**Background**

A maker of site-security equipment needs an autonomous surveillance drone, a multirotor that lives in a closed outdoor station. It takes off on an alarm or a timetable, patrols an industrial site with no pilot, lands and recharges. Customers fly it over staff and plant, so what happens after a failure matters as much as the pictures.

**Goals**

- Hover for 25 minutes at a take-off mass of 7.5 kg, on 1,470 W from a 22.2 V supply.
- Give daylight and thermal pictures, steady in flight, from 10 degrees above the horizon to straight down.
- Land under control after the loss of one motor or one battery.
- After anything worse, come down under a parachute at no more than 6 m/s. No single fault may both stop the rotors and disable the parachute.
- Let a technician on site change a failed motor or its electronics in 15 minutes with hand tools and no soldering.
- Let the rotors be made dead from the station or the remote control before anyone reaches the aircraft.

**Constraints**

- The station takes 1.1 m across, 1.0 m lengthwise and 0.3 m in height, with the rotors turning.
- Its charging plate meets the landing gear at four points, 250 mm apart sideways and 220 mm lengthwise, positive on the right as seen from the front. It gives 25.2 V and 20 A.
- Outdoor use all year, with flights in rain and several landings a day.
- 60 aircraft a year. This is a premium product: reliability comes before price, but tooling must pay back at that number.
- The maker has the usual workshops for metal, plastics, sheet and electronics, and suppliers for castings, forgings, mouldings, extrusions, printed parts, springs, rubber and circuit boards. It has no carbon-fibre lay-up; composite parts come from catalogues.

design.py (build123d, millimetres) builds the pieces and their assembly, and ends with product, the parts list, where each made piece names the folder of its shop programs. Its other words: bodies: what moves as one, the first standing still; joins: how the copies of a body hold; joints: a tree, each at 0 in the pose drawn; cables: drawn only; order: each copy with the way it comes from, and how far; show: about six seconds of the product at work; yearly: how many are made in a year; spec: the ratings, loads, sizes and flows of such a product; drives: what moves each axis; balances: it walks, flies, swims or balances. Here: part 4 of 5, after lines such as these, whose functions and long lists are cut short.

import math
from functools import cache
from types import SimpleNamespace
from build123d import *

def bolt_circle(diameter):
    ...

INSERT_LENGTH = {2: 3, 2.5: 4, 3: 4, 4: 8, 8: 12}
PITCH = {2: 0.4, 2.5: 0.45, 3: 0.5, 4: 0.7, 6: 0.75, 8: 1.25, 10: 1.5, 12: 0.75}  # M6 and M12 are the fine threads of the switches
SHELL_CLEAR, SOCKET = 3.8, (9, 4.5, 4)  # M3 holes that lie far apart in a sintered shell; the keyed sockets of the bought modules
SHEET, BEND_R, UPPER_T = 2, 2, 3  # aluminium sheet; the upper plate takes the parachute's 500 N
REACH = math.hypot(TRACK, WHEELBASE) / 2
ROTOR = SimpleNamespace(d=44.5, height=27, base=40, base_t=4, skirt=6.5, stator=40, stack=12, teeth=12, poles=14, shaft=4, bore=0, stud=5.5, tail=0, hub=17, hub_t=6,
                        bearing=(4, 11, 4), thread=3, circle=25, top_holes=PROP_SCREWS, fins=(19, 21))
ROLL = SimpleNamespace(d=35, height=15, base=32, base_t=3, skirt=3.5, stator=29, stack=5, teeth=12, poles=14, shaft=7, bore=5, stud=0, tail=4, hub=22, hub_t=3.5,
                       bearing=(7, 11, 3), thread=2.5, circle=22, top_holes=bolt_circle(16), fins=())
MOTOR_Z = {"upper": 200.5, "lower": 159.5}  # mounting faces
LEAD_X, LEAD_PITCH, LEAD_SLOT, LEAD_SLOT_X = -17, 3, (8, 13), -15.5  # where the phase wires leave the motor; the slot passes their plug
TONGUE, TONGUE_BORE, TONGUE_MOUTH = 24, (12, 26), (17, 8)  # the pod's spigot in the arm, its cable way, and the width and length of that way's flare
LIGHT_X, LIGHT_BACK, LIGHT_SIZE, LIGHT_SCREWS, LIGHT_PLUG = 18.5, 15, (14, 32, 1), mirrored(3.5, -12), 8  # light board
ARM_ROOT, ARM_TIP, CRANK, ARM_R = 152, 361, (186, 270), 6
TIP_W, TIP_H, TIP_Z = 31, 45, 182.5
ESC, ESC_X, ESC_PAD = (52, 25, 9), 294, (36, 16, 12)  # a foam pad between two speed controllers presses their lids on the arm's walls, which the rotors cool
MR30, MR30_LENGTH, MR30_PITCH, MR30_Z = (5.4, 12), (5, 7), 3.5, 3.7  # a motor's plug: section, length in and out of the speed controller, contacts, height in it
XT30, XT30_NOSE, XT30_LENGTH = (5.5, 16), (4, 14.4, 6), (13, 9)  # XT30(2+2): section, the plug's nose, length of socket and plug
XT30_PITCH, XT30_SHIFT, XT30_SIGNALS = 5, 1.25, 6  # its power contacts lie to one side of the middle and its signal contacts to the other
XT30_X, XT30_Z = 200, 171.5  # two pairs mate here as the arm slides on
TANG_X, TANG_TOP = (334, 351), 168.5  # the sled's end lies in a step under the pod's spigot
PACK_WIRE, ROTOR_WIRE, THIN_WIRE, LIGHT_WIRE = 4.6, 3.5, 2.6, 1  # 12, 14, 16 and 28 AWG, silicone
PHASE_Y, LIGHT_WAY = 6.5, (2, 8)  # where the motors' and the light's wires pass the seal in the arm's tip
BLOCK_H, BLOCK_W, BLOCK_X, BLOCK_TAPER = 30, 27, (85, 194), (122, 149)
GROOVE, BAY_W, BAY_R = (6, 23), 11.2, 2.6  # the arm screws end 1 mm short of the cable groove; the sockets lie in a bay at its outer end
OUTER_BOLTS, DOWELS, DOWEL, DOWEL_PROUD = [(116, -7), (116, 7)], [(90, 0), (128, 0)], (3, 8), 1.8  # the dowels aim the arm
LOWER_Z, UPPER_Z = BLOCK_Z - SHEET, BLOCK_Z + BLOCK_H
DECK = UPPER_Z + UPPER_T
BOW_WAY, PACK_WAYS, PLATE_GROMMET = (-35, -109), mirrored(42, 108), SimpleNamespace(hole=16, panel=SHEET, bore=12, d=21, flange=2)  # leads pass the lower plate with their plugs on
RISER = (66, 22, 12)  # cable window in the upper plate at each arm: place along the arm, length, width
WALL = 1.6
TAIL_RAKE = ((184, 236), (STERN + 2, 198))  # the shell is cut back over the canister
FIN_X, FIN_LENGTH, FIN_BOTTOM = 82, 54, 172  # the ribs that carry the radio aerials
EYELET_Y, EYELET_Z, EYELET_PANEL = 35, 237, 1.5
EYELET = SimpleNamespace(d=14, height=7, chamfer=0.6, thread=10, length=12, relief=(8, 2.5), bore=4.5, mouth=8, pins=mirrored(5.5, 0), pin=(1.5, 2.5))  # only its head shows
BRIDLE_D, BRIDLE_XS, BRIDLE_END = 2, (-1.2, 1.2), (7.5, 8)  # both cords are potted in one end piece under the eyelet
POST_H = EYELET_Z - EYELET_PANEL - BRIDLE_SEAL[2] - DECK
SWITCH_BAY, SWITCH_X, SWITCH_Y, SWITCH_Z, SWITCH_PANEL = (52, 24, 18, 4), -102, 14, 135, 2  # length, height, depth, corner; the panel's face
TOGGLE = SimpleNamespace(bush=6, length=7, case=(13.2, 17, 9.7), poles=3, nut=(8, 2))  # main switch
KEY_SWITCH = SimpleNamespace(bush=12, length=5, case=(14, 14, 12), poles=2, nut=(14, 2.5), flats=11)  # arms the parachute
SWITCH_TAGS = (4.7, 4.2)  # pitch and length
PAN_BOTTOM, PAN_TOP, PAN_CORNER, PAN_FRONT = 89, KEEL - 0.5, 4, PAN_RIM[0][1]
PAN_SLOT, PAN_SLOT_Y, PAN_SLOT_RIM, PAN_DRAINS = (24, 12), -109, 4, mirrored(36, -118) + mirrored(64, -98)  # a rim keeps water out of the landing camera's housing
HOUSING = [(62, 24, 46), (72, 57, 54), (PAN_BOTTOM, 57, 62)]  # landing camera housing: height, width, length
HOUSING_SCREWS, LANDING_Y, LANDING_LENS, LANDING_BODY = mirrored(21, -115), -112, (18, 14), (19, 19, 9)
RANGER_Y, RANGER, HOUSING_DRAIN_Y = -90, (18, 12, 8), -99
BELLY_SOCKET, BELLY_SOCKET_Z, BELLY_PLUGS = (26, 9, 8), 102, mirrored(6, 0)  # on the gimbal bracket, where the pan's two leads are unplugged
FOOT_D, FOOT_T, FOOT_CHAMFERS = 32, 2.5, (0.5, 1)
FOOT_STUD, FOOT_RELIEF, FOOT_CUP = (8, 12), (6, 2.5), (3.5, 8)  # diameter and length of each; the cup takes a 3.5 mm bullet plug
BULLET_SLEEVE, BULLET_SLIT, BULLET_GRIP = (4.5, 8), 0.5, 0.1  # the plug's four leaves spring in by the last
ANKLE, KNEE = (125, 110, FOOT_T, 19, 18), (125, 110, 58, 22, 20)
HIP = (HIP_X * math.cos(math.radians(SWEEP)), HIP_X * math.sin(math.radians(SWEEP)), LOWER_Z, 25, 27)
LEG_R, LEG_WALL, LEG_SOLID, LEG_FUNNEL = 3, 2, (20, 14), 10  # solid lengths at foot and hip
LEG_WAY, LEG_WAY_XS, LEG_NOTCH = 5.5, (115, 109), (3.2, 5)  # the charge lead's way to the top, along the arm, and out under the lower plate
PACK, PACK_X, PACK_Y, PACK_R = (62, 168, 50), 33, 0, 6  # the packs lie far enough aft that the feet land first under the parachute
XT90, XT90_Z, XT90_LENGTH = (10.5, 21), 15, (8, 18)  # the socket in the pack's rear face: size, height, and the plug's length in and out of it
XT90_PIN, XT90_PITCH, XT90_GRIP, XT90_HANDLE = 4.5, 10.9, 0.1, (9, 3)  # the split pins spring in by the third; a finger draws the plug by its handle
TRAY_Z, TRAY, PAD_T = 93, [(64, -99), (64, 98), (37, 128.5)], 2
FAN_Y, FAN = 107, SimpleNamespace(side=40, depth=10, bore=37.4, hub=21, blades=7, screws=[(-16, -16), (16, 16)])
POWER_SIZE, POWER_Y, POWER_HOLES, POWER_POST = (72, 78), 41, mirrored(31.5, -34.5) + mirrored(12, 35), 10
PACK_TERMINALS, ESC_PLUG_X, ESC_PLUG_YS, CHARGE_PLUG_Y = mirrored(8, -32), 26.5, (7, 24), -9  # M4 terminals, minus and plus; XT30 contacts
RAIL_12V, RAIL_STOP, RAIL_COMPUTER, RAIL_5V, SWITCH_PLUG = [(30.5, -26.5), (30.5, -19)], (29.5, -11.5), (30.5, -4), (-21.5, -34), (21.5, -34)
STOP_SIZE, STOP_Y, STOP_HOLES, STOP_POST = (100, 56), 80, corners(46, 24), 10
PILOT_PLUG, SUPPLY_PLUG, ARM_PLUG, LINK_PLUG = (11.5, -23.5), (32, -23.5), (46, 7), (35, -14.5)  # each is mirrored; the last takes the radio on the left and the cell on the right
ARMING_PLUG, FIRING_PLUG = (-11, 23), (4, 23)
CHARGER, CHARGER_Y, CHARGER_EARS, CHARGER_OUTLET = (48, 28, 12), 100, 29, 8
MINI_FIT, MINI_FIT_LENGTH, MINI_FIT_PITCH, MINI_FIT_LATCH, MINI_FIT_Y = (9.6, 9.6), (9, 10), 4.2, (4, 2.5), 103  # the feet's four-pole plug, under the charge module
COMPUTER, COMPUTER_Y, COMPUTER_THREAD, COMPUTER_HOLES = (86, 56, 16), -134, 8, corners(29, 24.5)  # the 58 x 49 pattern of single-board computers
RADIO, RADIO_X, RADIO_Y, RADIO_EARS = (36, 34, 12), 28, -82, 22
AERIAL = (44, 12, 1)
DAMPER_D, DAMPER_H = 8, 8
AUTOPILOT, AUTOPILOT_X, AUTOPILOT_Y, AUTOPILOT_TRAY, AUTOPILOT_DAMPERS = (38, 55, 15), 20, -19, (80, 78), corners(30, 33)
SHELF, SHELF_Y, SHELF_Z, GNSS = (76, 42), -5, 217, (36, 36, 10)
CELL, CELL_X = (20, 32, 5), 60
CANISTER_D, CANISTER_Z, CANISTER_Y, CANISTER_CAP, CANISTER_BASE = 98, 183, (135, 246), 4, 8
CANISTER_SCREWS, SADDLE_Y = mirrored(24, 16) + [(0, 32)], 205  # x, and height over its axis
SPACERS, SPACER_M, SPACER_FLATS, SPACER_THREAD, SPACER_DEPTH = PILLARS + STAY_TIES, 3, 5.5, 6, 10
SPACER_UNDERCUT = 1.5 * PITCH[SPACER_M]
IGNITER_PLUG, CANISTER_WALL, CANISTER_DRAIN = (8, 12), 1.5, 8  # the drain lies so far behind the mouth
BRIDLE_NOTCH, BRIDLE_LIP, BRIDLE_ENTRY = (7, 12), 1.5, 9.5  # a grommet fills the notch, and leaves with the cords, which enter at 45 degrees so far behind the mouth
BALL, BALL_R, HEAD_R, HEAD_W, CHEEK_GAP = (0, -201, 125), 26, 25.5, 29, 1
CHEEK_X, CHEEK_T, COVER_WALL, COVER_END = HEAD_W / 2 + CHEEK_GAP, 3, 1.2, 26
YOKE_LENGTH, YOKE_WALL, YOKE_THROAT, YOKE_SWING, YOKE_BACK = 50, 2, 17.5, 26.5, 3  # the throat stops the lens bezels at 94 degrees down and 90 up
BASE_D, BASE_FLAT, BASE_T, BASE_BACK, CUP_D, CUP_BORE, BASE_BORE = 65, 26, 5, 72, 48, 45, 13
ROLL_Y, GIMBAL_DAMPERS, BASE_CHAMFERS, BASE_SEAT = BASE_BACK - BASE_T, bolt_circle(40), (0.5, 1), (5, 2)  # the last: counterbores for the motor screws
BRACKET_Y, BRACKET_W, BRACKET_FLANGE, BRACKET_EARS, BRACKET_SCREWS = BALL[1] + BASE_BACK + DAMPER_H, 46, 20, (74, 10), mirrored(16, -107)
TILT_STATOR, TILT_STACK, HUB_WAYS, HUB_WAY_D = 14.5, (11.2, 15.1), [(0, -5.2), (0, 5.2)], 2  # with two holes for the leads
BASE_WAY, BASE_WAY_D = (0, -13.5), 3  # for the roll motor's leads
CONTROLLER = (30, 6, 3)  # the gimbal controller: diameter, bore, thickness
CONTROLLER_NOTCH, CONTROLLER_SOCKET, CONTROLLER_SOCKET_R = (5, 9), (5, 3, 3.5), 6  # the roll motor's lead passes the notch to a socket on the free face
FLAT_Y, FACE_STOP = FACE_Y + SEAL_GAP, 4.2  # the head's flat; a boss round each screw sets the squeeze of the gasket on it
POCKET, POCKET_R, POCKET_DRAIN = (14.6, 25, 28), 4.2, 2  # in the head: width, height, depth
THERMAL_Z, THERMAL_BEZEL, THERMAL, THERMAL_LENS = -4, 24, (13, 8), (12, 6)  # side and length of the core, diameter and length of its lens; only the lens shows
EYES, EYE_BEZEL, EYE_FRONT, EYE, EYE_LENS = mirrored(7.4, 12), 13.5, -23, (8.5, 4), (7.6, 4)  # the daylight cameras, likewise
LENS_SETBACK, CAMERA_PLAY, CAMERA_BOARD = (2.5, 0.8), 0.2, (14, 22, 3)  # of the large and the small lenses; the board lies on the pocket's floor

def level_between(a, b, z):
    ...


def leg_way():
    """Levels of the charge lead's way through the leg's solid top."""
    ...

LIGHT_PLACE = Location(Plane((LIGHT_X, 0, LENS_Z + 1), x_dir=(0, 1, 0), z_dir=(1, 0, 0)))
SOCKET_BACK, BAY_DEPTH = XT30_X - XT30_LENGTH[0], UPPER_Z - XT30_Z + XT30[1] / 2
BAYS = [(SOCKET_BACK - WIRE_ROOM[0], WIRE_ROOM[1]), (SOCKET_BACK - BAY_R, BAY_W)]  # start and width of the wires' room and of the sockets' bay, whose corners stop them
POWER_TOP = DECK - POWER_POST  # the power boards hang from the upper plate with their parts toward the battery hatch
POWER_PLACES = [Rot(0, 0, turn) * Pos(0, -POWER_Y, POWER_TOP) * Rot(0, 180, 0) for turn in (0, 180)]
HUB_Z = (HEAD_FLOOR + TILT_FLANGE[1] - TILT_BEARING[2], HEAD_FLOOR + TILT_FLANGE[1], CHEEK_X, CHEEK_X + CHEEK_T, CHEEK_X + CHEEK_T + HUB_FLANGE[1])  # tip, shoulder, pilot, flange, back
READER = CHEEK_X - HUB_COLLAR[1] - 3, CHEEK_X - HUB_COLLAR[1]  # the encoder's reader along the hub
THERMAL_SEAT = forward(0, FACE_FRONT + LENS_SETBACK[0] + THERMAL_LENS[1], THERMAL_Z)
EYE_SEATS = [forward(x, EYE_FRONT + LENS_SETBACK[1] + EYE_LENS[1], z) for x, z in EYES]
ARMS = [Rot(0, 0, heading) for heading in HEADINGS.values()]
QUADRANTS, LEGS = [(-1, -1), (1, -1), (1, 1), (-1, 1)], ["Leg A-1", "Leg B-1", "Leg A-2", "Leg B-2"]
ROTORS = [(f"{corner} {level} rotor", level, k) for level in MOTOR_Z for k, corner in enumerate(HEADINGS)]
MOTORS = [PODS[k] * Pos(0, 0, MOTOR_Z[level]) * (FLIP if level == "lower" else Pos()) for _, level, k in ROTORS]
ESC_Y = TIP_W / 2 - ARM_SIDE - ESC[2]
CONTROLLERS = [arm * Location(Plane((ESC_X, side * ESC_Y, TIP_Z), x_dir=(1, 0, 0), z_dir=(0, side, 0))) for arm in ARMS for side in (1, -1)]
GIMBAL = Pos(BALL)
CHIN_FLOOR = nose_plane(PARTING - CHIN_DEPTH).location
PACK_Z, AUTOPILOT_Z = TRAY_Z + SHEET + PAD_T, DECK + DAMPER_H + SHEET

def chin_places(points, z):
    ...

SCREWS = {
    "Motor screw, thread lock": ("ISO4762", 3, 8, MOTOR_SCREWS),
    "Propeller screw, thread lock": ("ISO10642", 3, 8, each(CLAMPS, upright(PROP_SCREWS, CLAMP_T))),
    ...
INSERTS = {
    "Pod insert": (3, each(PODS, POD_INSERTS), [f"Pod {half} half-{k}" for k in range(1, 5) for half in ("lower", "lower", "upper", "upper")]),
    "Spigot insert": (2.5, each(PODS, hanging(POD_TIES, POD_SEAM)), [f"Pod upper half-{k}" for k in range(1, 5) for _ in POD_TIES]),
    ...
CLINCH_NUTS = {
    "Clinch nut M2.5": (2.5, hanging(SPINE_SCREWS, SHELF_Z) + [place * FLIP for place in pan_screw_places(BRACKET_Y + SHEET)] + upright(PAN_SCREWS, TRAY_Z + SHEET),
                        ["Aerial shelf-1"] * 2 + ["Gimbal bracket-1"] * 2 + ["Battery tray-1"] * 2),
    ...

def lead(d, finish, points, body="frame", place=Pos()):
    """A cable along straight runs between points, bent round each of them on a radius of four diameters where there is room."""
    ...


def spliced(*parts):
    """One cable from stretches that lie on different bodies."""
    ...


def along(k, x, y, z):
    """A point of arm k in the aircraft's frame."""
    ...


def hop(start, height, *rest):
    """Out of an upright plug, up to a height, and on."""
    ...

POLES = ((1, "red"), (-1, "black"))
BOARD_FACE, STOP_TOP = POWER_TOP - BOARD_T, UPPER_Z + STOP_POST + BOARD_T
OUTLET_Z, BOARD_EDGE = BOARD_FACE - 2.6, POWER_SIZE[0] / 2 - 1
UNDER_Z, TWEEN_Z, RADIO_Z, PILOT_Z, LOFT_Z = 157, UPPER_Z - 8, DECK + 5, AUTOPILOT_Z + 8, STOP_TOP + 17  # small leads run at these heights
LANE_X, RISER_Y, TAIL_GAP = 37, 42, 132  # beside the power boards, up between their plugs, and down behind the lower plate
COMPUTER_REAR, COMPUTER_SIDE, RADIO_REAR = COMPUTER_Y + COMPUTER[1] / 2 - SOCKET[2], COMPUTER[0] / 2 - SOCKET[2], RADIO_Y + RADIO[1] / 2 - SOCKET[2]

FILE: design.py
PILOT_FRONT, PILOT_REAR = AUTOPILOT_Y - AUTOPILOT[1] / 2 + SOCKET[2], AUTOPILOT_Y + AUTOPILOT[1] / 2 - SOCKET[2]
FRONT, REAR = POWER_PLACES


def on_board(place, point, z=BOARD_FACE):
    """A point of a power board in the aircraft's x and y, at height z."""
    return *tuple((place * Pos(point)).position)[:2], z


def outlet(place, plug, *rest):
    """Down out of a power board's plug, and on under the board."""
    return hop(on_board(place, plug), UNDER_Z, *rest)


def stop_plug(plug, side=1, end=1):
    return side * plug[0], STOP_Y + end * plug[1], STOP_TOP


def rotor_cables(k):
    """Each power board feeds one motor on every arm, two of each sense."""
    sx, sy = QUADRANTS[k]
    z, top = LOFT_Z - 3 - 1.5 * sy, XT30_Z + XT30[1] / 2
    wires = [lead(2.2, "grey", [*hop(stop_plug(ARM_PLUG, sx, sy), z), along(k, RISER[0] + 4, 0, z), along(k, RISER[0] + 4, 0, top), along(k, SOCKET_BACK - 12, 0, top),
                                along(k, SOCKET_BACK, -XT30[0] / 2, XT30_Z + XT30_SIGNALS)])]  # pulses and light
    for side, end in ((1, -sx * sy), (-1, sx * sy)):
        near, lane, contact = end == sy, side * (GROOVE[0] - ROTOR_WIRE - 0.1) / 2, side * XT30[0] / 2
        for pole, colour in POLES:
            y, z = end * (POWER_Y - ESC_PLUG_YS[not near]) + pole * sx * XT30_PITCH / 2, XT30_Z + side * XT30_SHIFT + pole * XT30_PITCH / 2
            cross = [(sx * 54, y, OUTLET_Z)] if near else [(sx * (58 + 2 * sy), y, OUTLET_Z), (sx * (58 + 2 * sy), sy * 30, z)]
            groove = [(76, lane), (BAYS[0][0] + 1.2, lane), (SOCKET_BACK - 6.5, contact), (SOCKET_BACK, contact)]
            wires.append(lead(ROTOR_WIRE, colour, [(sx * BOARD_EDGE, y, OUTLET_Z), *cross, *(along(k, *point, z) for point in groove)]))
    return wires


def drive_cables(k):
    """All of an arm's leads go in and out with its sled and pod, so none is stretched."""
    plug, inlet, outlet_x = XT30_X + XT30_LENGTH[1], ESC_X - ESC[0] / 2 - XT30_LENGTH[1], ESC_X + ESC[0] / 2 + MR30_LENGTH[1]
    seal, tongue_x, wires = TANG_X[0], ARM_TIP - TONGUE, []
    for level, (side, light) in zip(MOTOR_Z, POLES):
        esc_y, root_y, lane = side * (ESC_Y + MR30_Z), side * XT30[0] / 2, side * (TONGUE_BORE[0] / 2 - 1.6)
        cores = [(ROTOR_WIRE, colour, 0, side * XT30_SHIFT + pole * XT30_PITCH / 2) for pole, colour in POLES] + [(1.2, "grey", side, -side * XT30_SIGNALS)]  # supply and pulses
        for d, colour, y, z in cores:
            wires.append(lead(d, colour, [(plug, root_y + y, XT30_Z + z), (plug + 12, root_y + y, XT30_Z + z), (inlet - 12, esc_y + y, TIP_Z + z), (inlet, esc_y + y, TIP_Z + z)], place=ARMS[k]))
        for phase, colour in ((-1, "red"), (0, "blue"), (1, "black")):
            start, z, y = TIP_Z + phase * MR30_PITCH, TIP_Z + side * 4.2 + phase * 2.7, phase * LEAD_PITCH
            wires.append(lead(THIN_WIRE, colour, [(outlet_x, esc_y, start), (outlet_x + 1.8, esc_y, start), (seal - 1.6, side * PHASE_Y, start), (tongue_x + 1.9, side * PHASE_Y, start), (tongue_x + 7, lane, start),
                                                  (ARM_TIP, lane, z), (REACH + LEAD_X, y, z), (REACH + LEAD_X, y, MOTOR_Z[level] + side * (ROTOR.skirt + 2))], place=ARMS[k]))
        y, root_z, rail_z, seal_z, light_z = side * LIGHT_WAY[0], XT30_Z - side * XT30_SIGNALS, TIP_Z - side * (ESC[1] / 2 + 3), TIP_Z - side * LIGHT_WAY[1], LIGHT_PLACE.position.Z
        wires.append(lead(LIGHT_WIRE, light, [(plug, y, root_z), (plug + 6, y, root_z), (inlet, y, rail_z), (outlet_x - 3, y, rail_z), (seal - 3, y, seal_z), (tongue_x + 4, y, seal_z),
                                              (ARM_TIP, side * 0.6, TIP_Z), (REACH, side * 0.6, TIP_Z), (REACH + 8, side * 0.6, light_z), (REACH + LIGHT_X, side * 0.6, light_z)], place=ARMS[k]))
    return wires


def foot_cable(k):
    """All four end in one keyed plug, so each is threaded down its leg before the foot goes on."""
    sx, sy = QUADRANTS[k]
    leg = [(*ANKLE[:2], FOOT_T + FOOT_STUD[1] + BULLET_SLEEVE[1]), KNEE[:3], level_between(KNEE, HIP, LOWER_Z - LEG_SOLID[1] - LEG_FUNNEL - 4)[:3], leg_way()[0][:3]]
    notch, z, plug_z = LOWER_Z - LEG_NOTCH[1] / 2, LOWER_Z - 8 + 1.5 * sy, LOWER_Z - CHARGER[2] - MINI_FIT_LENGTH[1]
    x, y, drop, low = MINI_FIT_PITCH / 2, MINI_FIT_Y - sy * MINI_FIT_PITCH / 2, TAIL_GAP - 7 + 1.5 * sy, plug_z - 11 - 1.5 * sy
    aft = [(72, -40, z), (69, 40, z)] if sy < 0 else [(69, 57, z - 16), (69, 76, z - 16)]
    tail = [*aft, (68.5, 94, z), (55, TAIL_GAP - 3, z), (x, drop, z), (x, drop, low), (x, y, low), (x, y, plug_z)]
    return lead(THIN_WIRE, "red" if sx > 0 else "black", [*((sx * x, sy * y, z) for x, y, z in leg), along(k, LEG_WAY_XS[1] + 1, 0, notch), along(k, 90, 0, notch), *((sx * x, y, z) for x, y, z in tail)])


def supply_cables():
    """The right pack's leads end on the front board and the left pack's on the rear one; two more tie the boards together. The heavy leads pass the lower plate in its grommets."""
    wires, plug_y, (way_x, way_y) = [], PACK_Y + PACK[1] / 2 + XT90_LENGTH[1], PACK_WAYS[1]
    for place, side in ((FRONT, 1), (REAR, -1)):
        for pole, colour in POLES:
            start, x, y = PACK_Z + XT90_Z + pole * XT90_PITCH / 2, side * (way_x + 2.4 * pole), way_y + 1.5
            lug, z = on_board(place, PACK_TERMINALS[pole > 0]), UNDER_Z + 2
            run = [(x, y, z + 8), (46 + 2.4 * pole, 72, UNDER_Z), (46 + 2.4 * pole, -102 - 2.4 * pole, z), (lug[0], -102 - 2.4 * pole, z)] if side > 0 else [(x, y, z + 11), (lug[0] - 2, 110 + 2.4 * pole, z + 3)]
            wires.append(lead(PACK_WIRE, colour, [(side * PACK_X, plug_y, start), (side * (PACK_X + 2), plug_y + 19.5 - pole, start), (x, y + 1, LOWER_Z - 8), *run, (*lug[:2], z), lug]))
            x, y, z = side * (way_x + 1.4 * pole), CHARGER_Y + CHARGER_OUTLET + 1.4 * pole, LOWER_Z - CHARGER[2] / 2
            inlet = on_board(place, (-BOARD_EDGE, CHARGE_PLUG_Y + pole * XT30_PITCH / 2), OUTLET_Z)
            run = [(46 + 1.4 * pole, 70, UNDER_Z + 4), (50 + 1.4 * pole, -26, UNDER_Z + 4)] if side > 0 else [(x - 8, 76, UNDER_Z + 4)]
            wires.append(lead(THIN_WIRE, colour, [(side * (CHARGER[0] / 2 - SOCKET[2]), y, z), (x, y - 2, z), (x, way_y - 3, UNDER_Z + 5), *run, (side * 52, *inlet[1:]), inlet]))
    for pole, colour in POLES:
        front, rear = (on_board(place, PACK_TERMINALS[pole > 0]) for place in POWER_PLACES)
        z, crossing = LOWER_Z + 1, LOWER_Z + 1 + (pole < 0) * PACK_WIRE
        wires.append(lead(PACK_WIRE, colour, [*hop(front, z), (front[0], -24, z), (front[0] / 3, -7, crossing), (rear[0] / 3, 7, crossing), (rear[0], 24, z), *hop(rear, z)[::-1]]))
    riser = lambda x, end, z: [(x, end * RISER_Y, UNDER_Z), (x, end * RISER_Y, z)]
    routes = [
        outlet(FRONT, RAIL_COMPUTER, (-LANE_X - 4, -56, UNDER_Z), (-LANE_X - 4, -80, UNDER_Z), (-32, -96, TWEEN_Z), (-32, COMPUTER_REAR, TWEEN_Z)),  # mission computer, from both boards
        outlet(REAR, RAIL_COMPUTER, (LANE_X, 30, UNDER_Z), (LANE_X, -80, UNDER_Z), (32, -96, TWEEN_Z), (32, COMPUTER_REAR, TWEEN_Z)),
        outlet(FRONT, RAIL_12V[1], *riser(-46, -1, RADIO_Z + 1), (-RADIO_X - 11, -56, RADIO_Z), (-RADIO_X - 11, RADIO_REAR, RADIO_Z)),  # radio
        outlet(REAR, RAIL_12V[1], (LANE_X + 4.4, 46, UNDER_Z), (LANE_X + 4.4, -24, UNDER_Z), *riser(46, -1, RADIO_Z + 1), (RADIO_X + 11, -56, RADIO_Z), (RADIO_X + 11, RADIO_REAR, RADIO_Z)),  # modem
        outlet(FRONT, RAIL_STOP, (-LANE_X, -38, UNDER_Z), (-LANE_X, 26, UNDER_Z), *riser(-45, 1, LOFT_Z), *hop(stop_plug(SUPPLY_PLUG, -1), LOFT_Z)[::-1]),  # stop board, from both boards
        outlet(REAR, RAIL_STOP, *riser(45, 1, LOFT_Z), *hop(stop_plug(SUPPLY_PLUG), LOFT_Z)[::-1]),
        outlet(REAR, RAIL_5V, (-LANE_X - 2, 70, UNDER_Z), *riser(-48, 1, PILOT_Z), (-AUTOPILOT_X - 11, 24, PILOT_Z), (-AUTOPILOT_X - 11, PILOT_REAR, PILOT_Z)),  # main autopilot
        outlet(FRONT, RAIL_5V, (LANE_X + 2.2, -72, UNDER_Z), (LANE_X + 2.2, 24, UNDER_Z), *riser(48, 1, PILOT_Z), (AUTOPILOT_X + 11, 24, PILOT_Z), (AUTOPILOT_X + 11, PILOT_REAR, PILOT_Z)),  # standby autopilot
        outlet(REAR, RAIL_12V[0], (28, 112, UNDER_Z + 2), (26, TAIL_GAP, UNDER_Z + 2), (26, TAIL_GAP, 131), (26, 92, 131), (-24, 92, 131), (-24, 124, 126), (-24, 124, TRAY_Z + 7), (-FAN.side / 2, FAN_Y + 8, TRAY_Z + 7)),  # fan, long enough to lower the tray
    ]
    return wires + [lead(2, "red", route) for route in routes]


def stop_cables():
    """Each power board has a pole of the main switch, and the backup cell has the third."""
    main, key = (SWITCH_X + SWITCH_PANEL + s.case[2] + SWITCH_TAGS[1] - 1 for s in (TOGGLE, KEY_SWITCH))
    z, tag, pitch, igniter = UNDER_Z - 2, SWITCH_Z + SWITCH_TAGS[0], SWITCH_TAGS[0], CANISTER_Z + CANISTER_SCREWS[0][1]
    to_tag = lambda x, y, way_y, z: [(x, way_y, z), (x, y, tag)]
    arming_x, arming_y, _ = stop_plug(ARMING_PLUG)
    wires = [
        lead(2, "grey", outlet(FRONT, SWITCH_PLUG, (-LANE_X - 2.2, -74, z), (-LANE_X - 2.2, -24, z), *to_tag(main, -SWITCH_Y - pitch, -24, z))),
        lead(2, "grey", outlet(REAR, SWITCH_PLUG, (16, 92, z - 1), (-LANE_X - 5, 88, z - 1), (-LANE_X - 5, -20, z), *to_tag(main, -SWITCH_Y, -20, z))),
        lead(1.6, "red", hop((arming_x - 4, arming_y, STOP_TOP), LOFT_Z + 5, (-30, 70, LOFT_Z + 5), (-64, -12, LOFT_Z - 4), (-65, -12, z + 3), *to_tag(main, pitch - SWITCH_Y, -17, z + 3))),
        lead(2.6, "yellow", hop((arming_x + 2, arming_y, STOP_TOP), LOFT_Z + 8, (-26, 70, LOFT_Z + 8), (-64, 14, LOFT_Z - 2), (-65, 14, z + 3), *to_tag(key, SWITCH_Y + pitch / 2, 20, z + 3))),
        lead(2, "yellow", hop(stop_plug(FIRING_PLUG), LOFT_Z + 1, (0, 117, LOFT_Z + 1), (0, 117, igniter), (0, CANISTER_Y[0] + SOCKET[2] - IGNITER_PLUG[1], igniter))),
        lead(1.6, "grey", [(-RADIO_X, RADIO_REAR, RADIO_Z), (-RADIO_X, RADIO_REAR + 8.8, RADIO_Z), (-RADIO_X, RADIO_REAR + 8.8, PILOT_Z - 3), (-43, -56, PILOT_Z - 3), (-42, 40, LOFT_Z - 4),
                           *hop(stop_plug(LINK_PLUG, -1), LOFT_Z - 4)[::-1]]),  # the radio's own line to the stop board and both autopilots
    ]
    for side, colour in POLES:
        x, y, z = stop_plug(LINK_PLUG)
        wires.append(lead(1, colour, [(CELL_X + 2 * side, CELL[1] / 2, RADIO_Z), (CELL_X + 2 * side, 26, RADIO_Z), (50 + side, 58, LOFT_Z - 2), *hop((x - 1.25 * side, y, z), LOFT_Z - 2)[::-1]]))
    for x in BRIDLE_XS:  # the parachute's bridle: two aramid cords, 3 kN each
        wires.append({**lead(BRIDLE_D, "", [(x, EYELET_Y, DECK + POST_H - EYELET.length - BRIDLE_END[1]), (x, EYELET_Y, EYELET_Z + 1.5), (x, EYELET_Y, EYELET_Z + 10), (x, EYELET_Y + 26, 239.2), (x, 105, 239.2), (x, TAIL_RAKE[0][0], 237.5),
                                            *((x, CANISTER_Y[1] - BRIDLE_ENTRY + run, CANISTER_Z + CANISTER_D / 2 - run) for run in (-3.5, 3.8))]), "finish": "#3a3b3c fabric"})
    return wires


def signal_cables():
    """The aerials' leads are long enough to lift the upper shell by 100 mm, and the belly's to lower the pan by 80 mm."""
    z, radio_front, gnss_z, gap_z = PILOT_Z, RADIO_Y - RADIO[1] / 2, SHELF_Z + SHEET + 5, (POWER_TOP + UPPER_Z) / 2
    wires = []
    for s in (-1, 1):
        wires += [
            lead(3, "grey", [(s * AUTOPILOT_X, PILOT_REAR, z), (s * AUTOPILOT_X, 22, z), (s * (AUTOPILOT_X - 1), 40, LOFT_Z), *hop(stop_plug(PILOT_PLUG, s), LOFT_Z)[::-1]]),  # autopilot to stop board
            lead(2, "grey", [(s * 2, SHELF_Y - GNSS[1] / 2 + SOCKET[2], gnss_z), (s * 2, -32, gnss_z), (s * 5, -98, z + 11), (s * 9, -98, z - 1), (s * 9, PILOT_FRONT, z)]),  # satellite aerial to autopilot
            lead(2, "grey", [(s * 31, PILOT_FRONT, z), (s * 31, -100, z), (s * 53, COMPUTER_Y + 14, DECK + 6), (s * 53, COMPUTER_Y + 14, TWEEN_Z), (s * COMPUTER_SIDE, COMPUTER_Y + 14, TWEEN_Z)]),  # autopilot to computer
            lead(1.8, "blue", [(s * 17, RADIO_REAR, RADIO_Z), (s * 17, -48, RADIO_Z), (s * 17, -48, gap_z), (s * 19, -84, gap_z), (s * 19, -96, TWEEN_Z), (s * 19, COMPUTER_REAR, TWEEN_Z)]),  # radio and modem to computer
            lead(1.2, "black", [(3 * s - RADIO_X, radio_front, DECK + 8), (3 * s - RADIO_X, radio_front - 20, DECK + 8), (s * 58, radio_front - 20, DECK + 8), (s * 72, -60, DECK + 8),
                                (s * (FIN_X - 3), -36, DECK), (s * (FIN_X - 1), -AERIAL[0] / 2, FIN_BOTTOM + 8)]),  # radio aerials
            lead(1.2, "black", [(RADIO_X + 3 * s, radio_front, DECK + 4), (RADIO_X + 3 * s, -125, DECK + 4), (s * 24, -160, DECK + 3), (s * 24, -174, DECK + 1), tuple(chin_places([(s * 24, -178)], WALL + AERIAL[2])[0].position)]),  # modem aerials
            lead(1.6, "green", [(s * PACK_X, PACK_Y + PACK[1] / 2 + XT90_LENGTH[1], PACK_Z + XT90_Z), (s * PACK_X, 109, PACK_Z + XT90_Z), (s * 27, 122, 118), (s * 30, 124, 134), (s * 30, TAIL_GAP - 1, 146), (s * 30, TAIL_GAP - 1, TWEEN_Z - 2),
                                (s * 24, 106, TWEEN_Z - 2), (s * 15, 96, TWEEN_Z + 2), (s * 15, 88, DECK + 3), (s * 17, 50, DECK + 3), (s * 16, 36, z), (s * 9, 20, z), (s * 9, PILOT_REAR, z)]),  # a pack's fuel gauge to the autopilots' bus
        ]
    half = [(AUTOPILOT_X, PILOT_FRONT, z), (AUTOPILOT_X, -51, z), (AUTOPILOT_X, -62, z - 3.5)]
    wires.append(lead(1.6, "green", half + [(-x, y, z) for x, y, z in half[::-1]]))  # that bus, from one autopilot to the other
    socket_y = BRACKET_Y + SHEET + BELLY_SOCKET[2] - SOCKET[2]
    for s, y, height, (plug, _) in zip((-1, 1), (LANDING_Y, RANGER_Y), (LANDING_BODY[2], RANGER[2]), BELLY_PLUGS):  # landing camera and range finder to the belly socket, and on to the computer
        top, x, z = HOUSING[0][0] + WALL + height, BOW_WAY[0] + 1.2 * s, BELLY_SOCKET_Z
        wires += [lead(1.6, "grey", [*hop((0.9 * s, y, top), top + 5), (0.9 * s, PAN_SLOT_Y + 2, PAN_BOTTOM - 5), (0.9 * s, PAN_SLOT_Y + 2, z + 12), (40, -98 + s, z + 12), (40, -98 + s, z), (plug, -98 + s, z), (plug, socket_y, z)]),
                  lead(1.6, "grey", [(-BELLY_SOCKET[0] / 2, socket_y, z + s), (x, socket_y, z + s), (x, BOW_WAY[1] + 2.5, 144), (x, BOW_WAY[1] + 2.5, UNDER_Z + 4), (-22, -97, TWEEN_Z - 7), (plug, -97 + s, TWEEN_Z), (plug, COMPUTER_REAR, TWEEN_Z)])]
    return wires

def gimbal_cables():
    """The leads from the controller pass through the roll motor's hollow shaft, and on under the cheek covers."""
    back, cheek, board_y = BASE_BACK + CONTROLLER[2], HUB_Z[-1] + 3, FLAT_Y + POCKET[2] - CAMERA_BOARD[2]
    local = lambda d, colour, points, body="frame": lead(d, colour, points, body, GIMBAL)

    def to_controller(x, z):
        return [(BOW_WAY[0] + x, BOW_WAY[1] - 1.2, UNDER_Z + 3), (BOW_WAY[0] + x, BOW_WAY[1] - 1.2, 144), (BOW_WAY[0] + x, BOW_WAY[1] + 3, BALL[2] + z), (-6, BOW_WAY[1] + 3, BALL[2] + z), (-6, BALL[1] + back, BALL[2] + z)]

    def to_cheek(d, colour, x, z, side, ends):
        return [local(d, colour, [(8 * x, back, 8 * z), (8 * x, back + 4.5, 8 * z), (x, back + 4.5, z), (x, BASE_BACK, z)]),
                local(d, colour, [(x, YOKE_LENGTH, z), (x, 38, z), (side * 20.5, 35, z), (side * 21, 24, z), (side * cheek, 14, z), *ends], "yoke")]

    return [
        lead(2, "red", outlet(FRONT, RAIL_12V[0], (-32, -88, UNDER_Z), *to_controller(1.8, 0))),
        lead(2, "grey", [(-COMPUTER_SIDE, COMPUTER_Y, TWEEN_Z), (-54, COMPUTER_Y, TWEEN_Z), (-54, COMPUTER_Y + 6, UNDER_Z + 3), *to_controller(-1.8, -4)]),
        local(1.6, "black", [(0, back + 2, -CONTROLLER_SOCKET_R - CONTROLLER_SOCKET[1] / 2), (0, back + 2, BASE_WAY[1]), (0, ROLL_Y - ROLL.skirt - 1, BASE_WAY[1])]),  # roll motor
        spliced(*to_cheek(1, "black", 1.3, 0, 1, [(cheek, HUB_WAYS[1][1], 0), (TILT_STACK[1], HUB_WAYS[1][1], 0)])),  # tilt motor
        spliced(*to_cheek(1, "grey", -0.7, -1.2, -1, [(-cheek, HUB_WAYS[1][1], 0), (-READER[1], HUB_WAYS[1][1], 0)])),  # tilt encoder
        spliced(*to_cheek(1.2, "white", -0.7, 1.2, -1, [(-cheek, 0, 0), (-CHEEK_X, 0, 0)]), local(1.2, "white", [(0.5 - HUB_Z[0], 0, 0), (0, 0, 0), (0, board_y, 0)], "camera")),  # camera board
        local(1, "white", [(0, THERMAL_SEAT.position.Y + THERMAL[1], THERMAL_Z), (0, board_y, THERMAL_Z)], "camera"),
        *(local(0.8, "white", [(0.6 * x, EYE_SEATS[0].position.Y + EYE[1], z - 3), (0.6 * x, board_y, z - 3)], "camera") for x, z in EYES),
    ]


# ---- The product


def named(piece, *numbers):
    return [f"{piece}-{n}" for n in numbers]


def every(piece):
    places = SCREWS[piece][3] if piece in SCREWS else {**INSERTS, **CLINCH_NUTS}[piece][1]
    return named(piece, *range(1, len(places) + 1))


def way(place, z=1):
    return [round(v, 4) for v in (place * Pos(0, 0, z)).position - place.position]


def put(copies, direction=None, travel=0, **more):
    step = {"put": [copies] if isinstance(copies, str) else list(copies), **more}
    return {**step, "from": list(direction), "travel": travel} if direction else step


def drive_in(piece, *numbers):
    """Steps for screws, inserts or clinch nuts, each along its own axis; all of them if no numbers are given."""
    places, length = (SCREWS[piece][3], SCREWS[piece][2]) if piece in SCREWS else ({**INSERTS, **CLINCH_NUTS}[piece][1], 8)
    steps = {}
    for n in numbers or range(1, len(places) + 1):
        steps.setdefault(tuple(way(places[n - 1])), []).append(f"{piece}-{n}")
    return [put(names, direction, length + 1) for direction, names in steps.items()]


def group(name, *steps):
    return {"group": name, "steps": list(steps)}


ABOVE, BELOW, AHEAD, BEHIND, RIGHT, LEFT = (0, 0, 1), (0, 0, -1), (0, -1, 0), (0, 1, 0), (1, 0, 0), (-1, 0, 0)
OUTWARD = [way(arm * Rot(0, 90, 0)) for arm in ARMS]


def motor_parts(n):
    return [f"Motor {part}-{n}" for part in ("base", "stator", "bell", "shaft")] + named("Motor bearing", 2 * n - 1, 2 * n)


def arm_steps(k):
    """Pod and sled are screwed and plugged together in the open, and go into the arm as one drive; four screws at the tip free it again."""
    n, out, back, pair = k + 1, OUTWARD[k], [-v for v in OUTWARD[k]], (2 * k + 1, 2 * k + 2)
    upper = [*drive_in("Spigot insert", *pair), put(f"Lens seal-{n}", out, 8), put(f"Lead seal-{n}", ABOVE, 12)]
    halves = [group(f"{half} pod {n}", put(f"Pod {half} half-{n}"), *drive_in("Pod insert", *pins), *more, put(motor_parts(m), way(MOTORS[m - 1]), 25),
                    put(f"Motor seat-{m}", way(MOTORS[m - 1], -1), 45), *drive_in("Motor screw, thread lock", *range(4 * m - 3, 4 * m + 1)))
              for half, m, pins, more in (("upper", n, (4 * n - 1, 4 * n), upper), ("lower", n + 4, (4 * n - 3, 4 * n - 2), drive_in("Light insert", *pair)))]
    return [*halves,
            group(f"lit pod {n}", put(f"@lower pod {n}"), put(f"Light board-{n}", out, 10), *drive_in("Light board screw, thread lock", *pair), put(f"Light lens-{n}", out, 8)),
            group(f"sled {n}", put(f"Drive sled-{n}"), *(put(f"Arm plug-{m}", back, 16) for m in pair), put(f"Controller pad-{n}", way(CONTROLLERS[2 * k]), 15),
                  *(put(f"Speed controller-{m}", way(CONTROLLERS[m - 1]), 10) for m in pair), put(named("Controller plug", *pair), back, 8), put(named("Phase plug", *pair), out, 8), put(f"Tip seal-{n}", out, 20)),
            group(f"drive {n}", put(f"@upper pod {n}"), put(f"@lit pod {n}", out, 85), put(f"@sled {n}", back, 20), *drive_in("Spigot screw, thread lock", *pair)),
            group(f"arm {n}", put(f"Arm-{n}"), put(f"@drive {n}", out, 170), *drive_in("Pod screw, thread lock", *range(4 * n - 3, 4 * n + 1)), put(f"Root seal-{n}", back, 6)),
            group(f"block {n}", put(f"Root block-{n}"), put(named("Dowel", *pair), BELOW, 8), *(put(f"Arm socket-{m}", ABOVE, 25) for m in pair)),
            group(f"foot {n}", put(f"Contact foot-{n}"), put(f"Dock plug-{n}", ABOVE, 9)),
            group(f"leg {n}", put(LEGS[k]), *drive_in("Leg insert", *pair), put(f"Foot insert-{n}", BELOW, 14))]


def propeller_steps(level, first):
    direction, numbers = (ABOVE if level == "Upper" else BELOW), range(first, first + 4)
    return [put(named(f"{level} propeller", 1, 2, 3, 4), direction, 20), put(named("Propeller clamp", *numbers), direction, 8), *drive_in("Propeller screw, thread lock", *range(2 * first - 1, 2 * first + 7))]


ROLL_PARTS = ["Roll motor base-1", "Roll motor stator-1", "Roll motor bell-1", "Roll motor shaft-1", *named("Roll motor bearing", 1, 2)]
PARACHUTE = ["Parachute canister-1", "Parachute cap-1", "Parachute launcher-1", "Parachute canopy-1", "Bridle grommet-1", "Igniter plug-1"]
SEAM_SEALS = [f"{place} seam seal".capitalize() for side in ("left", "right") for place in (f"front {side}", side, f"rear {side}")]
order = [
    *(step for k in range(4) for step in arm_steps(k)),
    group("camera face", put("Camera face-1"), put(["Zoom camera-1", "Wide camera-1", "Thermal camera-1"], BEHIND, 12)),
    group("camera head", put("Camera head-1"), put(["Tilt bearing inner ring-1", "Tilt bearing outer ring-1"], RIGHT, 10), put(["Tilt bearing inner ring-2", "Tilt bearing outer ring-2"], LEFT, 10),
          put("Tilt motor rotor-1", RIGHT, 8), put("Tilt encoder ring-1", LEFT, 8), put("Camera board-1", AHEAD, 32), put("Face seal-1", AHEAD, 6), put("@camera face", AHEAD, 12), *drive_in("Camera face screw, thread lock")),
    group("motor hub", put("Tilt hub-1"), put("Lead sleeve-1", RIGHT, 6), put("Tilt motor stator-1", LEFT, 10)),
    group("encoder hub", put("Tilt hub-2"), put("Lead sleeve-2", LEFT, 6), put("Tilt encoder reader-1", RIGHT, 10)),
    group("gimbal", put("Gimbal base-1"), put(ROLL_PARTS, AHEAD, 24), *drive_in("Roll motor screw, thread lock"), *drive_in("Roll stop screw, thread lock"), put("Roll encoder ring-1", BEHIND, 6), put("Gimbal controller-1", BEHIND, 6),
          group("yoke", put("Gimbal yoke-1"), *drive_in("Yoke insert"), put("Cheek seal-1", AHEAD, 45), put("Cheek seal-2", AHEAD, 45)), put("@yoke", AHEAD, 10), *drive_in("Yoke screw, thread lock"), put("@camera head", AHEAD, 55), put("@motor hub", RIGHT, 20), put("@encoder hub", LEFT, 20), *drive_in("Tilt hub screw, thread lock"),
          put("Cheek cover-1", RIGHT, 10), put("Cheek cover-2", LEFT, 10), put(named("Damper", 1, 2, 3, 4), BEHIND, 7), put("Mouth seal-1", BEHIND, 10),
          group("gimbal bracket", put("Gimbal bracket-1"), *drive_in("Clinch nut M2.5", 3, 4)), put("@gimbal bracket", BEHIND, 6), *drive_in("Gimbal damper screw, thread lock"), put("Belly socket-1", BEHIND, 6)),
    group("deck", put("Upper plate-1"), *drive_in("Clinch nut M3", 5, 6, 7, 8), *drive_in("Clinch nut M4"), put(named("Stop board standoff", 1, 2, 3, 4), BELOW, 12), put(named("Power board standoff", *range(1, 9)), ABOVE, 12),
          put("Bridle post-1", ABOVE, 6), *drive_in("Post screw, thread lock"), put("Bridle seal-1", ABOVE, 6), put("Mission computer-1", BELOW, 6), *drive_in("Computer screw, thread lock"),
          put(named("Autopilot damper", 1, 2, 3, 4), ABOVE, 6), put("Autopilot tray-1", ABOVE, 6)),
    group("hull", put("Hull-1"), *drive_in("Hull insert"), put(["Main switch-1", "Arming switch-1"], path=[[21, 0, 0], [0, 0, 60]]), put(["Main switch nut-1", "Arming switch nut-1"], LEFT, 19),
          *(put(f"{seal}-1", ABOVE, 6) for seal in SEAM_SEALS)),
    group("parachute", put(PARACHUTE), put("Tail seal-1", in_place="wound"), put("Canister bracket-1", AHEAD, 12), *drive_in("Canister screw, thread lock")),
    group("battery", put("Battery tray-1"), *drive_in("Clinch nut M3", 9, 10), *drive_in("Clinch nut M2.5", 5, 6), put(["Cooling fan frame-1", "Cooling fan impeller-1"], ABOVE, 6),
          *drive_in("Fan screw, thread lock"), put("Battery pad-1", ABOVE, 6), put(named("Battery pack", 1, 2), ABOVE, 15), put(named("Battery strap", 1, 2), in_place="wound")),
    group("landing camera", put("Landing camera housing-1"), *drive_in("Housing insert"), put(["Landing camera-1", "Range finder-1"], ABOVE, 42)),
    group("belly", put("Belly pan-1"), put("@landing camera", BELOW, 6), *drive_in("Housing screw, thread lock")),
    group("chin", put("Chin fairing-1"), *drive_in("Chin insert"), put(named("Modem aerial", 1, 2), way(CHIN_FLOOR), 8)),
    group("shelf", put("Aerial shelf-1"), *drive_in("Clinch nut M2.5", 1, 2), put("Satellite aerial-1", ABOVE, 6)),
    group("upper shell", put("Upper shell-1"), *drive_in("Shell insert"), put("Nose seal-1", ABOVE, 60), put("@shelf", BELOW, 75), put(named("Spine washer", 1, 2), ABOVE, 6), *drive_in("Spine screw, thread lock"),
          put("Radio aerial-1", path=[[8, 0, 0], [0, 0, -35]]), put("Radio aerial-2", path=[[-8, 0, 0], [0, 0, -35]])),
    # The fuselage's harness is laid into the open grooves and plugged before the deck closes them
    put("Lower plate-1"), *drive_in("Clinch nut M3", 1, 2, 3, 4, 11, 12), put(named("Plate grommet", 1, 2, 3), ABOVE, 8),
    *(put(f"@block {k + 1}", ABOVE, 8) for k in range(4)), *drive_in("Lower frame screw, thread lock"),
    put("Charge module-1", BELOW, 6), *drive_in("Charger screw, thread lock"),
    put(named("Frame spacer", *range(1, 7)), ABOVE, 8), put(named("Tray pillar", 1, 2, 3, 4), BELOW, 6), put("@deck", ABOVE, 25), *drive_in("Upper frame screw, thread lock"), *drive_in("Spacer screw, thread lock"),
    put(named("Power board", 1, 2), BELOW, 90), *drive_in("Power board screw, thread lock"),
    put("@hull", BELOW, 110), *drive_in("Hull screw, thread lock"), put(named("Pillar sleeve", 1, 2, 3, 4), BELOW, 56),
    *(put(f"@leg {k + 1}", Vector(sx * (KNEE[0] - HIP[0]), sy * (KNEE[1] - HIP[1]), KNEE[2] - HIP[2]).normalized(), 45) for k, (sx, sy) in enumerate(QUADRANTS)),
    *drive_in("Leg bolt, thread lock"), *(put(f"@foot {n}", BELOW, 22) for n in range(1, 5)), put("Charge plug-1", BELOW, 30),
    *(step for k in range(4) for step in (put(f"@arm {k + 1}", OUTWARD[k], 52), *drive_in("Arm screw, thread lock", *range(4 * k + 1, 4 * k + 5)))),
    put("Stop board-1", ABOVE, 8), *drive_in("Stop board screw, thread lock"), put(["Cell pad-1", "Radio-1", "Modem-1"], ABOVE, 8), put("Backup cell-1", ABOVE, 8), *drive_in("Radio screw, thread lock"),
    put(named("Autopilot", 1, 2), ABOVE, 6),
    put("@parachute", ABOVE, 60), *drive_in("Canister bracket screw, thread lock"), *drive_in("Tie screw, thread lock"),
    put("@chin", way(CHIN_FLOOR * Rot(90, 0, 0)), 70), *drive_in("Chin screw, thread lock"),
    put("@gimbal", BELOW, 70), *drive_in("Gimbal bracket screw, thread lock"),
    put("@battery", BELOW, 60), *drive_in("Tray screw, thread lock"),
    put("@upper shell", ABOVE, 85), *drive_in("Shell screw, thread lock"),
    group("bridle", put("Bridle eyelet-1"), put("Bridle end-1", BELOW, 6)), put("@bridle", ABOVE, 28), put("Bridle gland-1", ABOVE, 8),
    put("Nose cover-1", ABOVE, 70), *drive_in("Nose screw, thread lock"),
    # The main switch stays off and the key at safe until the aircraft stands on its station
    put(named("Pack plug", 1, 2), path=[[0, 10, 0], [0, 0, -60]]), put("@belly", BELOW, 40), *drive_in("Pan screw, thread lock"),
    *propeller_steps("Upper", 1), *propeller_steps("Lower", 5),
]


def tapped(points, thread, start, end):
    return [{"male": False, "d": thread, "pitch": PITCH[thread], "from": [x, y, start], "to": [x, y, end]} for x, y in points]


def stud(thread, start, end):
    return [{**tapped([(0, 0)], thread, start, end)[0], "male": True}]


def made(name, material, finish, **more):
    return {name: {"folder": name.lower().replace(" ", "_"), "material": material, "finish": finish, **more}}


def bought(name, what, material, finish, grams, **more):
    return {name: {"bought": what, "material": material, "finish": finish, "grams": grams, **more}}


def motor_pieces(name, m, what, grams):
    return {**bought(f"{name} base", what, "aluminium 7075", "black anodised", grams[0], threads=tapped(bolt_circle(m.circle), m.thread, 0, m.base_t)),
            **bought(f"{name} stator", what, "copper on silicon steel", "copper", grams[1]),
            **bought(f"{name} bearing", what, "stainless steel", "steel", grams[2]),
            **bought(f"{name} bell", what, "steel with neodymium magnets", "black anodised", grams[3]),
            **bought(f"{name} shaft", what, "stainless steel", "steel", grams[4], threads=tapped(m.top_holes, m.thread, m.height, m.height - m.hub_t))}


def switch_pieces(name, s, what, grams):
    nut = f"panel nut M{s.bush} x {PITCH[s.bush]}, {s.nut[0]} across flats"
    return {**bought(name, what, "brass, nickel plated", "nickel plated", grams[0], threads=stud(s.bush, -SWITCH_PANEL, s.length - 1)),
            **bought(f"{name} nut", nut, "brass, nickel plated", "nickel plated", grams[1], threads=tapped([(0, 0)], s.bush, 0, s.nut[1]))}


WHITE, BLACK, BAR, PLATE = "#f2f2ef paint", "black paint", "aluminium 6061-T6", "aluminium 5052-H32"
CHUTE = "pyrotechnic parachute unit for 9 kg, canopy 4.5 m2, descent 5 m/s"
TILT_MOTOR, TILT_ENCODER, TILT_RINGS = "frameless brushless gimbal motor 1503, 12 V, 0.009 N m at 3 W", "absolute magnetic ring encoder, 14 bit", "flanged ball bearing MF85ZZ 5 x 8 x 2.5, stainless"
FAN_NAME, XT30_PLUG = "axial fan 40 x 40 x 10, 12 V, 11 m3/h", "XT30(2+2) plug, 15 A, 30 A peak, with two signal contacts"
pieces = {
    **{key: value for name in ("Hull", "Upper shell", "Nose cover", "Chin fairing", "Belly pan", "Landing camera housing", "Pod upper half", "Pod lower half", "Leg A", "Leg B") for key, value in made(name, "PA12", WHITE).items()},
    **made("Arm", "aluminium A356", WHITE),
    **made("Contact foot", "brass C360", "#55565a metal", threads=stud(FOOT_STUD[0], FOOT_T + FOOT_RELIEF[1], FOOT_T + FOOT_STUD[1])),
    **made("Light lens", "resin", "#b8bab9 plastic"), **made("Drive sled", "PA12", "light grey plastic"),
    **made("Bridle post", BAR, "aluminium"), **made("Bridle eyelet", "stainless steel 303", "blackened steel", threads=stud(EYELET.thread, -EYELET.relief[1], -EYELET.length)),
    **made("Gimbal yoke", "PA12", BLACK), **made("Cheek cover", "PA12", BLACK), **made("Camera face", "PA12", BLACK),
    **made("Root block", BAR, "black anodised"), **made("Motor seat", BAR, "aluminium"), **made("Propeller clamp", BAR, "black anodised"), **made("Tray pillar", BAR, "aluminium"),
    **made("Gimbal base", BAR, "black anodised"), **made("Tilt hub", BAR, "aluminium"), **made("Camera head", BAR, "aluminium"),
    **made("Lower plate", BAR, "black anodised"), **made("Upper plate", BAR, "black anodised"),
    **{key: value for name in ("Battery tray", "Autopilot tray", "Aerial shelf", "Gimbal bracket", "Canister bracket") for key, value in made(name, PLATE, "aluminium").items()},
    **{key: value for name in ("Battery pad", "Cell pad", "Controller pad", "Root seal", "Tip seal", "Lead seal", "Mouth seal", "Bridle seal", "Face seal", "Cheek seal")
       for key, value in made(name, "foam", "dark grey foam").items()},
    **made("Power board", "FR4", "green"), **made("Stop board", "FR4", "green"), **made("Light board", "FR4", "white"),
    **motor_pieces("Motor", ROTOR, "brushless outrunner motor 4012, 400 KV, 22.2 V, 22 A, 500 W, shaft 4", (17, 66, 2, 42, 11)),
    **bought("Upper propeller", "carbon propeller 14.5 x 5 inch, anticlockwise", "carbon fibre and epoxy", "black plastic", 22),
    **bought("Lower propeller", "carbon propeller 14.5 x 5 inch, clockwise", "carbon fibre and epoxy", "black plastic", 22),
    **bought("Speed controller", "brushless speed controller (ESC), 6S, 40 A, sensorless, with XT30(2+2) and MR30 sockets", "circuit board under an aluminium lid", "dark blue plastic", 28),
    **bought("Phase plug", "motor plug MR30, three poles, 15 A, 30 A peak", "PA6 with gilt contacts", "yellow plastic", 1.5),
    **bought("Arm socket", "XT30(2+2) socket, 15 A, 30 A peak, with two signal contacts", "PA6 with gilt contacts", "black plastic", 1.8),
    **bought("Arm plug", XT30_PLUG, "PA6 with gilt contacts", "black plastic", 1.4), **bought("Controller plug", XT30_PLUG, "PA6 with gilt contacts", "black plastic", 1.4),
    **bought("Charge plug", "keyed latching plug Mini-Fit, 2 x 2 poles, 13 A", "PA6 with gilt contacts", "white plastic", 2.5),
    **bought("Dock plug", "bullet plug 3.5 mm with four sprung leaves and sleeve, 30 A", "brass, gilt", "brass", 0.9),
    **bought("Belly socket", "double coupler for latching signal plugs, 2 x 6 poles, self-adhesive", "PA6 with gilt contacts", "black plastic", 2),
    **bought("Battery pack", "semi-solid lithium polymer smart battery 6S 22.2 V 12 Ah, 10 C, for use in parallel, with fuse, protection, soft start, balancer, thermistor, "
             "coulomb-counting fuel gauge on CAN and XT90(2+2) socket", "lithium polymer cells in shrink film", "#24348c plastic", 1300),
    **bought("Pack plug", "XT90(2+2) plug with its cover, 90 A, with two signal contacts", "PA6 with gilt contacts", "yellow plastic", 9),
    **bought("Battery strap", "hook-and-loop battery strap 12 mm", "nylon webbing", "black fabric", 5, flexible=True),
    **bought("Cooling fan frame", FAN_NAME, "pbt, glass-filled", "black plastic", 10), **bought("Cooling fan impeller", FAN_NAME, "pbt, glass-filled", "dark grey plastic", 7),
    **bought("Backup cell", "lithium polymer pouch cell 502030, 3.7 V, 250 mAh, with protection and leads", "foil pouch, lithium polymer", "silver foil", 6.5),
    **switch_pieces("Main switch", TOGGLE, "sealed toggle switch M6 with locking lever, on-on, 3PDT, 3 A", (7, 0.5)),
    **switch_pieces("Arming switch", KEY_SWITCH, "sealed key switch M12, on-on, DPDT, 4 A, key free in both positions", (12, 1.2)),
    **bought("Frame spacer", "male-female hexagon standoff M3 x 30 + 6, 5.5 across flats, tapped 10 deep, aluminium 7075", "aluminium 7075", "black anodised", 2.1,
             threads=stud(SPACER_M, -SPACER_UNDERCUT, -SPACER_THREAD) + tapped([(0, 0)], SPACER_M, BLOCK_H, BLOCK_H - SPACER_DEPTH)),
    "Dowel": {"bought": f"ISO2338 {DOWEL[0]}x{DOWEL[1]}"},
    **{key: value for name, grams in zip([*SEAM_SEALS, "Nose seal"], (0.02, 0.08, 0.1) * 2 + (0.3,))
       for key, value in bought(name, "self-adhesive closed-cell EPDM foam tape, 1.5 thick, cut to length", "foam", "dark grey foam", grams).items()},
    **bought("Tail seal", "self-adhesive closed-cell EPDM foam tape 9 x 2, cut to length", "foam", "dark grey foam", 0.8),
    **bought("Lens seal", "self-adhesive closed-cell EPDM foam tape, 1 thick, cut to length", "foam", "dark grey foam", 0.02),
    **bought("Bridle gland", "split sealing insert for a cable gland, 6.6 x 5, with two holes of 2 mm", "rubber EPDM", "black rubber", 0.15),
    **bought("Spine washer", "nylon sealing washer M2.5, 2.5 x 5 x 0.5", "PA6", "white plastic", 0.01),
    **bought("Pillar sleeve", "closed-cell foam tube 8 x 20, cut to length", "foam", "dark grey foam", 1.4),
    **bought("Charge module", "dock charge module, 25.2 V, 2 x 10 A, with landing interlock and reverse blocking", "circuit board in an aluminium case", "aluminium", 45),
    **bought("Mission computer", "mission computer with video encoder and two supply inputs, 12 V 12 W", "circuit board in an aluminium case", "dark grey anodised", 130, threads=tapped(COMPUTER_HOLES, 3, 0, COMPUTER_THREAD)),
    **bought("Radio", "encrypted data radio 2.4 GHz with a second serial port, a switching output and a stop output, 12 V 6 W", "circuit board in an aluminium case", "red anodised", 35),
    **bought("Modem", "4G modem, 12 V 3 W", "circuit board in an aluminium case", "blue anodised", 30),
    **bought("Radio aerial", "adhesive strip antenna 2.4 GHz with coaxial lead", "flexible circuit", "black plastic", 2),
    **bought("Modem aerial", "adhesive strip antenna 4G with coaxial lead", "flexible circuit", "black plastic", 2),
    # The dampers' studs and the switch nuts go in with thread lock
    **bought("Damper", "silicone vibration damper 8 x 8 M3, stud and tapped hole", "silicone on stainless steel", "#d9822b rubber", 1.2, threads=stud(3, -5, 0) + tapped([(0, 0)], 3, DAMPER_H, DAMPER_H - 5)),
    **bought("Autopilot damper", "silicone damping ball 12 x 8 for 6 mm holes, 30 Shore A, 1 N/mm", "silicone", "#3b6fd9 rubber", 0.5),
    **bought("Autopilot", "autopilot with two inertial units, barometer and CAN, 5 V pulse outputs, 5 V 2.5 W", "circuit board in a plastic case", "dark grey plastic", 37),
    **bought("Satellite aerial", "RTK GNSS receiver with patch antenna and compass, 5 V 0.7 W", "ceramic and circuit board in a plastic case", "black plastic", 32),
    **bought("Landing camera", "infrared landing camera with lens, 5 V 1 W", "aluminium and glass", "black anodised", 14),
    **bought("Range finder", "laser range finder, 12 m, 5 V 0.4 W", "plastic and glass", "black plastic", 4),
    **bought("Parachute canister", CHUTE, "glass fibre and epoxy", "#a4a6a5 paint", 130, threads=tapped(CANISTER_SCREWS, 4, 0, CANISTER_BASE + 0.6)),
    **bought("Parachute cap", CHUTE, "polypropylene", "#d8c22a plastic", 20), **bought("Parachute launcher", CHUTE, "aluminium", "aluminium", 60), **bought("Parachute canopy", CHUTE, "nylon", "orange fabric", 225),
    **bought("Igniter plug", CHUTE, "PA6", "yellow plastic", 1), **bought("Bridle grommet", CHUTE, "rubber EPDM", "black rubber", 0.4),
    **bought("Lead sleeve", "PTFE sleeve 1.4 x 2.1", "PTFE", "white plastic", 0.02),
    **bought("Bridle end", "potted end fitting for two aramid cords of 2 mm, 4 kN", "stainless steel", "steel", 2),
    **bought("Plate grommet", "rubber grommet for a 16 mm hole, 16 x 12, 2 mm panel", "rubber", "black rubber", 1.44, flexible=True),
    **motor_pieces("Roll motor", ROLL, "brushless gimbal motor 2905, hollow shaft, 12 V, 0.08 N m", (6, 15, 1, 11, 7)),
    **bought("Roll encoder ring", "magnet ring for an absolute encoder, 7 x 11", "bonded neodymium", "dark grey plastic", 1),
    **bought("Gimbal controller", "two-axis gimbal controller with magnetic roll encoder, 12 V 3 W", "circuit board", "green plastic", 4),
    **bought("Tilt motor stator", TILT_MOTOR, "copper on silicon steel", "copper", 2.5), **bought("Tilt motor rotor", TILT_MOTOR, "steel with neodymium magnets", "steel", 3),
    **bought("Tilt encoder reader", TILT_ENCODER, "circuit board", "green plastic", 0.7), **bought("Tilt encoder ring", TILT_ENCODER, "bonded ferrite", "dark grey plastic", 1.6),
    **bought("Tilt bearing inner ring", TILT_RINGS, "stainless steel", "steel", 0.15), **bought("Tilt bearing outer ring", TILT_RINGS, "stainless steel", "steel", 0.35),
    **bought("Zoom camera", "tele camera module 8.5 x 8.5, 13 megapixels, digital zoom, 0.3 W", "plastic and glass", "#101216 plastic", 1),
    **bought("Wide camera", "wide-angle camera module 8.5 x 8.5, 8 megapixels, 0.3 W", "plastic and glass", "#101216 plastic", 1),
    **bought("Thermal camera", "thermal camera core 13 x 13, 256 x 192 pixels of 12 um, with germanium lens, 0.4 W", "aluminium and germanium", "#101216 plastic", 4),
    **bought("Camera board", "three-camera serialiser with inertial sensor, 12 V 0.8 W", "circuit board", "green plastic", 1.5),
    "Power board standoff": {"bought": f"STANDOFF M3x{POWER_POST}"}, "Stop board standoff": {"bought": f"STANDOFF M3x{STOP_POST}"},
    **{name: {"bought": f"{standard} M{thread}x{length}", "material": "stainless steel A2", "finish": "blackened steel" if name.split()[0] in ("Arm", "Propeller", "Camera") else "stainless steel"}
       for name, (standard, thread, length, _) in SCREWS.items()},
    **{name: {"bought": f"INSERT M{thread}x{INSERT_LENGTH[thread]}"} for name, (thread, *_) in INSERTS.items()},
    **{name: {"bought": f"CLINCH M{thread}"} for name, (thread, *_) in CLINCH_NUTS.items()},
}

joins = [
    *([copy, host, "press"] for name, (_, _, hosts) in {**INSERTS, **CLINCH_NUTS}.items() for copy, host in zip(every(name), hosts)),
    *([f"Power board standoff-{n}", "Upper plate-1", "press"] for n in range(1, 9)),
    *([f"Stop board standoff-{n}", "Upper plate-1", "press"] for n in range(1, 5)),
    *([f"Speed controller-{n}", f"Controller pad-{(n + 1) // 2}", "glue"] for n in range(1, 9)),  # the pad is self-adhesive and peels off; the lids lie dry on the arm
    *([f"{plug}-{n}", f"Speed controller-{n}", "press"] for n in range(1, 9) for plug in ("Phase plug", "Controller plug")),  # the sprung contacts grip with about 15 N
    *([f"{piece}-{n}", f"{host}-{(n + 1) // 2}", "glue"] for n in range(1, 9) for piece, host in (("Arm socket", "Root block"), ("Arm plug", "Drive sled"))),  # potted in silicone, which lets them float
    *([f"{seal}-{n}", f"{host}-{n}", "glue"] for n in range(1, 5) for seal, host in (("Root seal", "Arm"), ("Lens seal", "Pod upper half"))),
    *([f"Lead seal-{n}", f"Pod upper half-{n}", "press"] for n in range(1, 5)),
    *([f"Dowel-{n}", f"Root block-{(n + 1) // 2}", "press"] for n in range(1, 9)),
    *([f"Dock plug-{n}", f"Contact foot-{n}", "press"] for n in range(1, 5)),
    ["Charge plug-1", "Charge module-1", "press"], ["Bridle gland-1", "Bridle eyelet-1", "press"],
    *([f"{seal}-1", "Hull-1", "glue"] for seal in SEAM_SEALS),
    *([f"Motor seat-{n}", f"Pod {level} half-{k + 1}", "glue"] for n, (_, level, k) in enumerate(ROTORS, 1)),  # gap-filling epoxy
    *([f"Light lens-{n}", f"Pod lower half-{n}", "glue"] for n in range(1, 5)),  # silicone; the lens comes away with that half
    *([f"{piece}-{n}", host, "glue"] for piece, host in (("Autopilot", "Autopilot tray-1"), ("Radio aerial", "Upper shell-1"), ("Modem aerial", "Chin fairing-1"),
                                                       ("Cheek cover", "Gimbal yoke-1"), ("Cheek seal", "Gimbal yoke-1")) for n in (1, 2)),
    *([f"{piece}-1", f"{host}-1", "glue"] for piece, host in (
        ("Battery pad", "Battery tray"), ("Cell pad", "Upper plate"), ("Backup cell", "Cell pad"), ("Satellite aerial", "Aerial shelf"), ("Landing camera", "Landing camera housing"), ("Range finder", "Landing camera housing"),
        ("Gimbal controller", "Gimbal base"), ("Roll encoder ring", "Roll motor shaft"), ("Tilt motor stator", "Tilt hub"), ("Tilt motor rotor", "Camera head"), ("Tilt encoder ring", "Camera head"),
        ("Zoom camera", "Camera face"), ("Wide camera", "Camera face"), ("Thermal camera", "Camera face"), ("Camera board", "Camera head"), ("Face seal", "Camera head"),
        ("Nose seal", "Upper shell"), ("Tail seal", "Parachute canister"), ("Bridle seal", "Bridle post"), ("Mouth seal", "Gimbal bracket"), ("Belly socket", "Gimbal bracket"))),
    ["Tilt encoder reader-1", "Tilt hub-2", "glue"], ["Tilt bearing inner ring-1", "Tilt hub-1", "glue"],
    *([f"Lead sleeve-{n}", f"Tilt hub-{n}", "press"] for n in (1, 2)),
    *([f"Tilt bearing outer ring-{n}", "Camera head-1", "glue"] for n in (1, 2)),  # retaining compound
    *([f"Pillar sleeve-{n}", f"Tray pillar-{n}", "press"] for n in range(1, 5)),  # stretched on
    *([f"Pack plug-{n}", f"Battery pack-{n}", "press"] for n in (1, 2)),  # the sprung contacts grip with about 30 N
    *([f"Battery strap-{n}", host, "tie"] for n in (1, 2) for host in ("Battery tray-1", "Battery pack-1", "Battery pack-2")),  # closed by hook and loop
    *([f"Autopilot damper-{n}", host, "snap"] for n in range(1, 5) for host in ("Upper plate-1", "Autopilot tray-1")),
    *([f"Plate grommet-{n}", "Lower plate-1", "snap"] for n in (1, 2, 3)),
]

ROTOR_TURNS = 1800


def flying(step, roll, tilt, seconds):
    return {"move": {**{name: (1 if level == "upper" else -1) * step * ROTOR_TURNS for name, level, _ in ROTORS}, "camera roll": roll, "camera tilt": tilt}, "seconds": seconds, "steady": True}


product = {
    "name": "Security drone, coaxial octocopter with camera gimbal",
    "yearly": 60,
    "pieces": pieces,
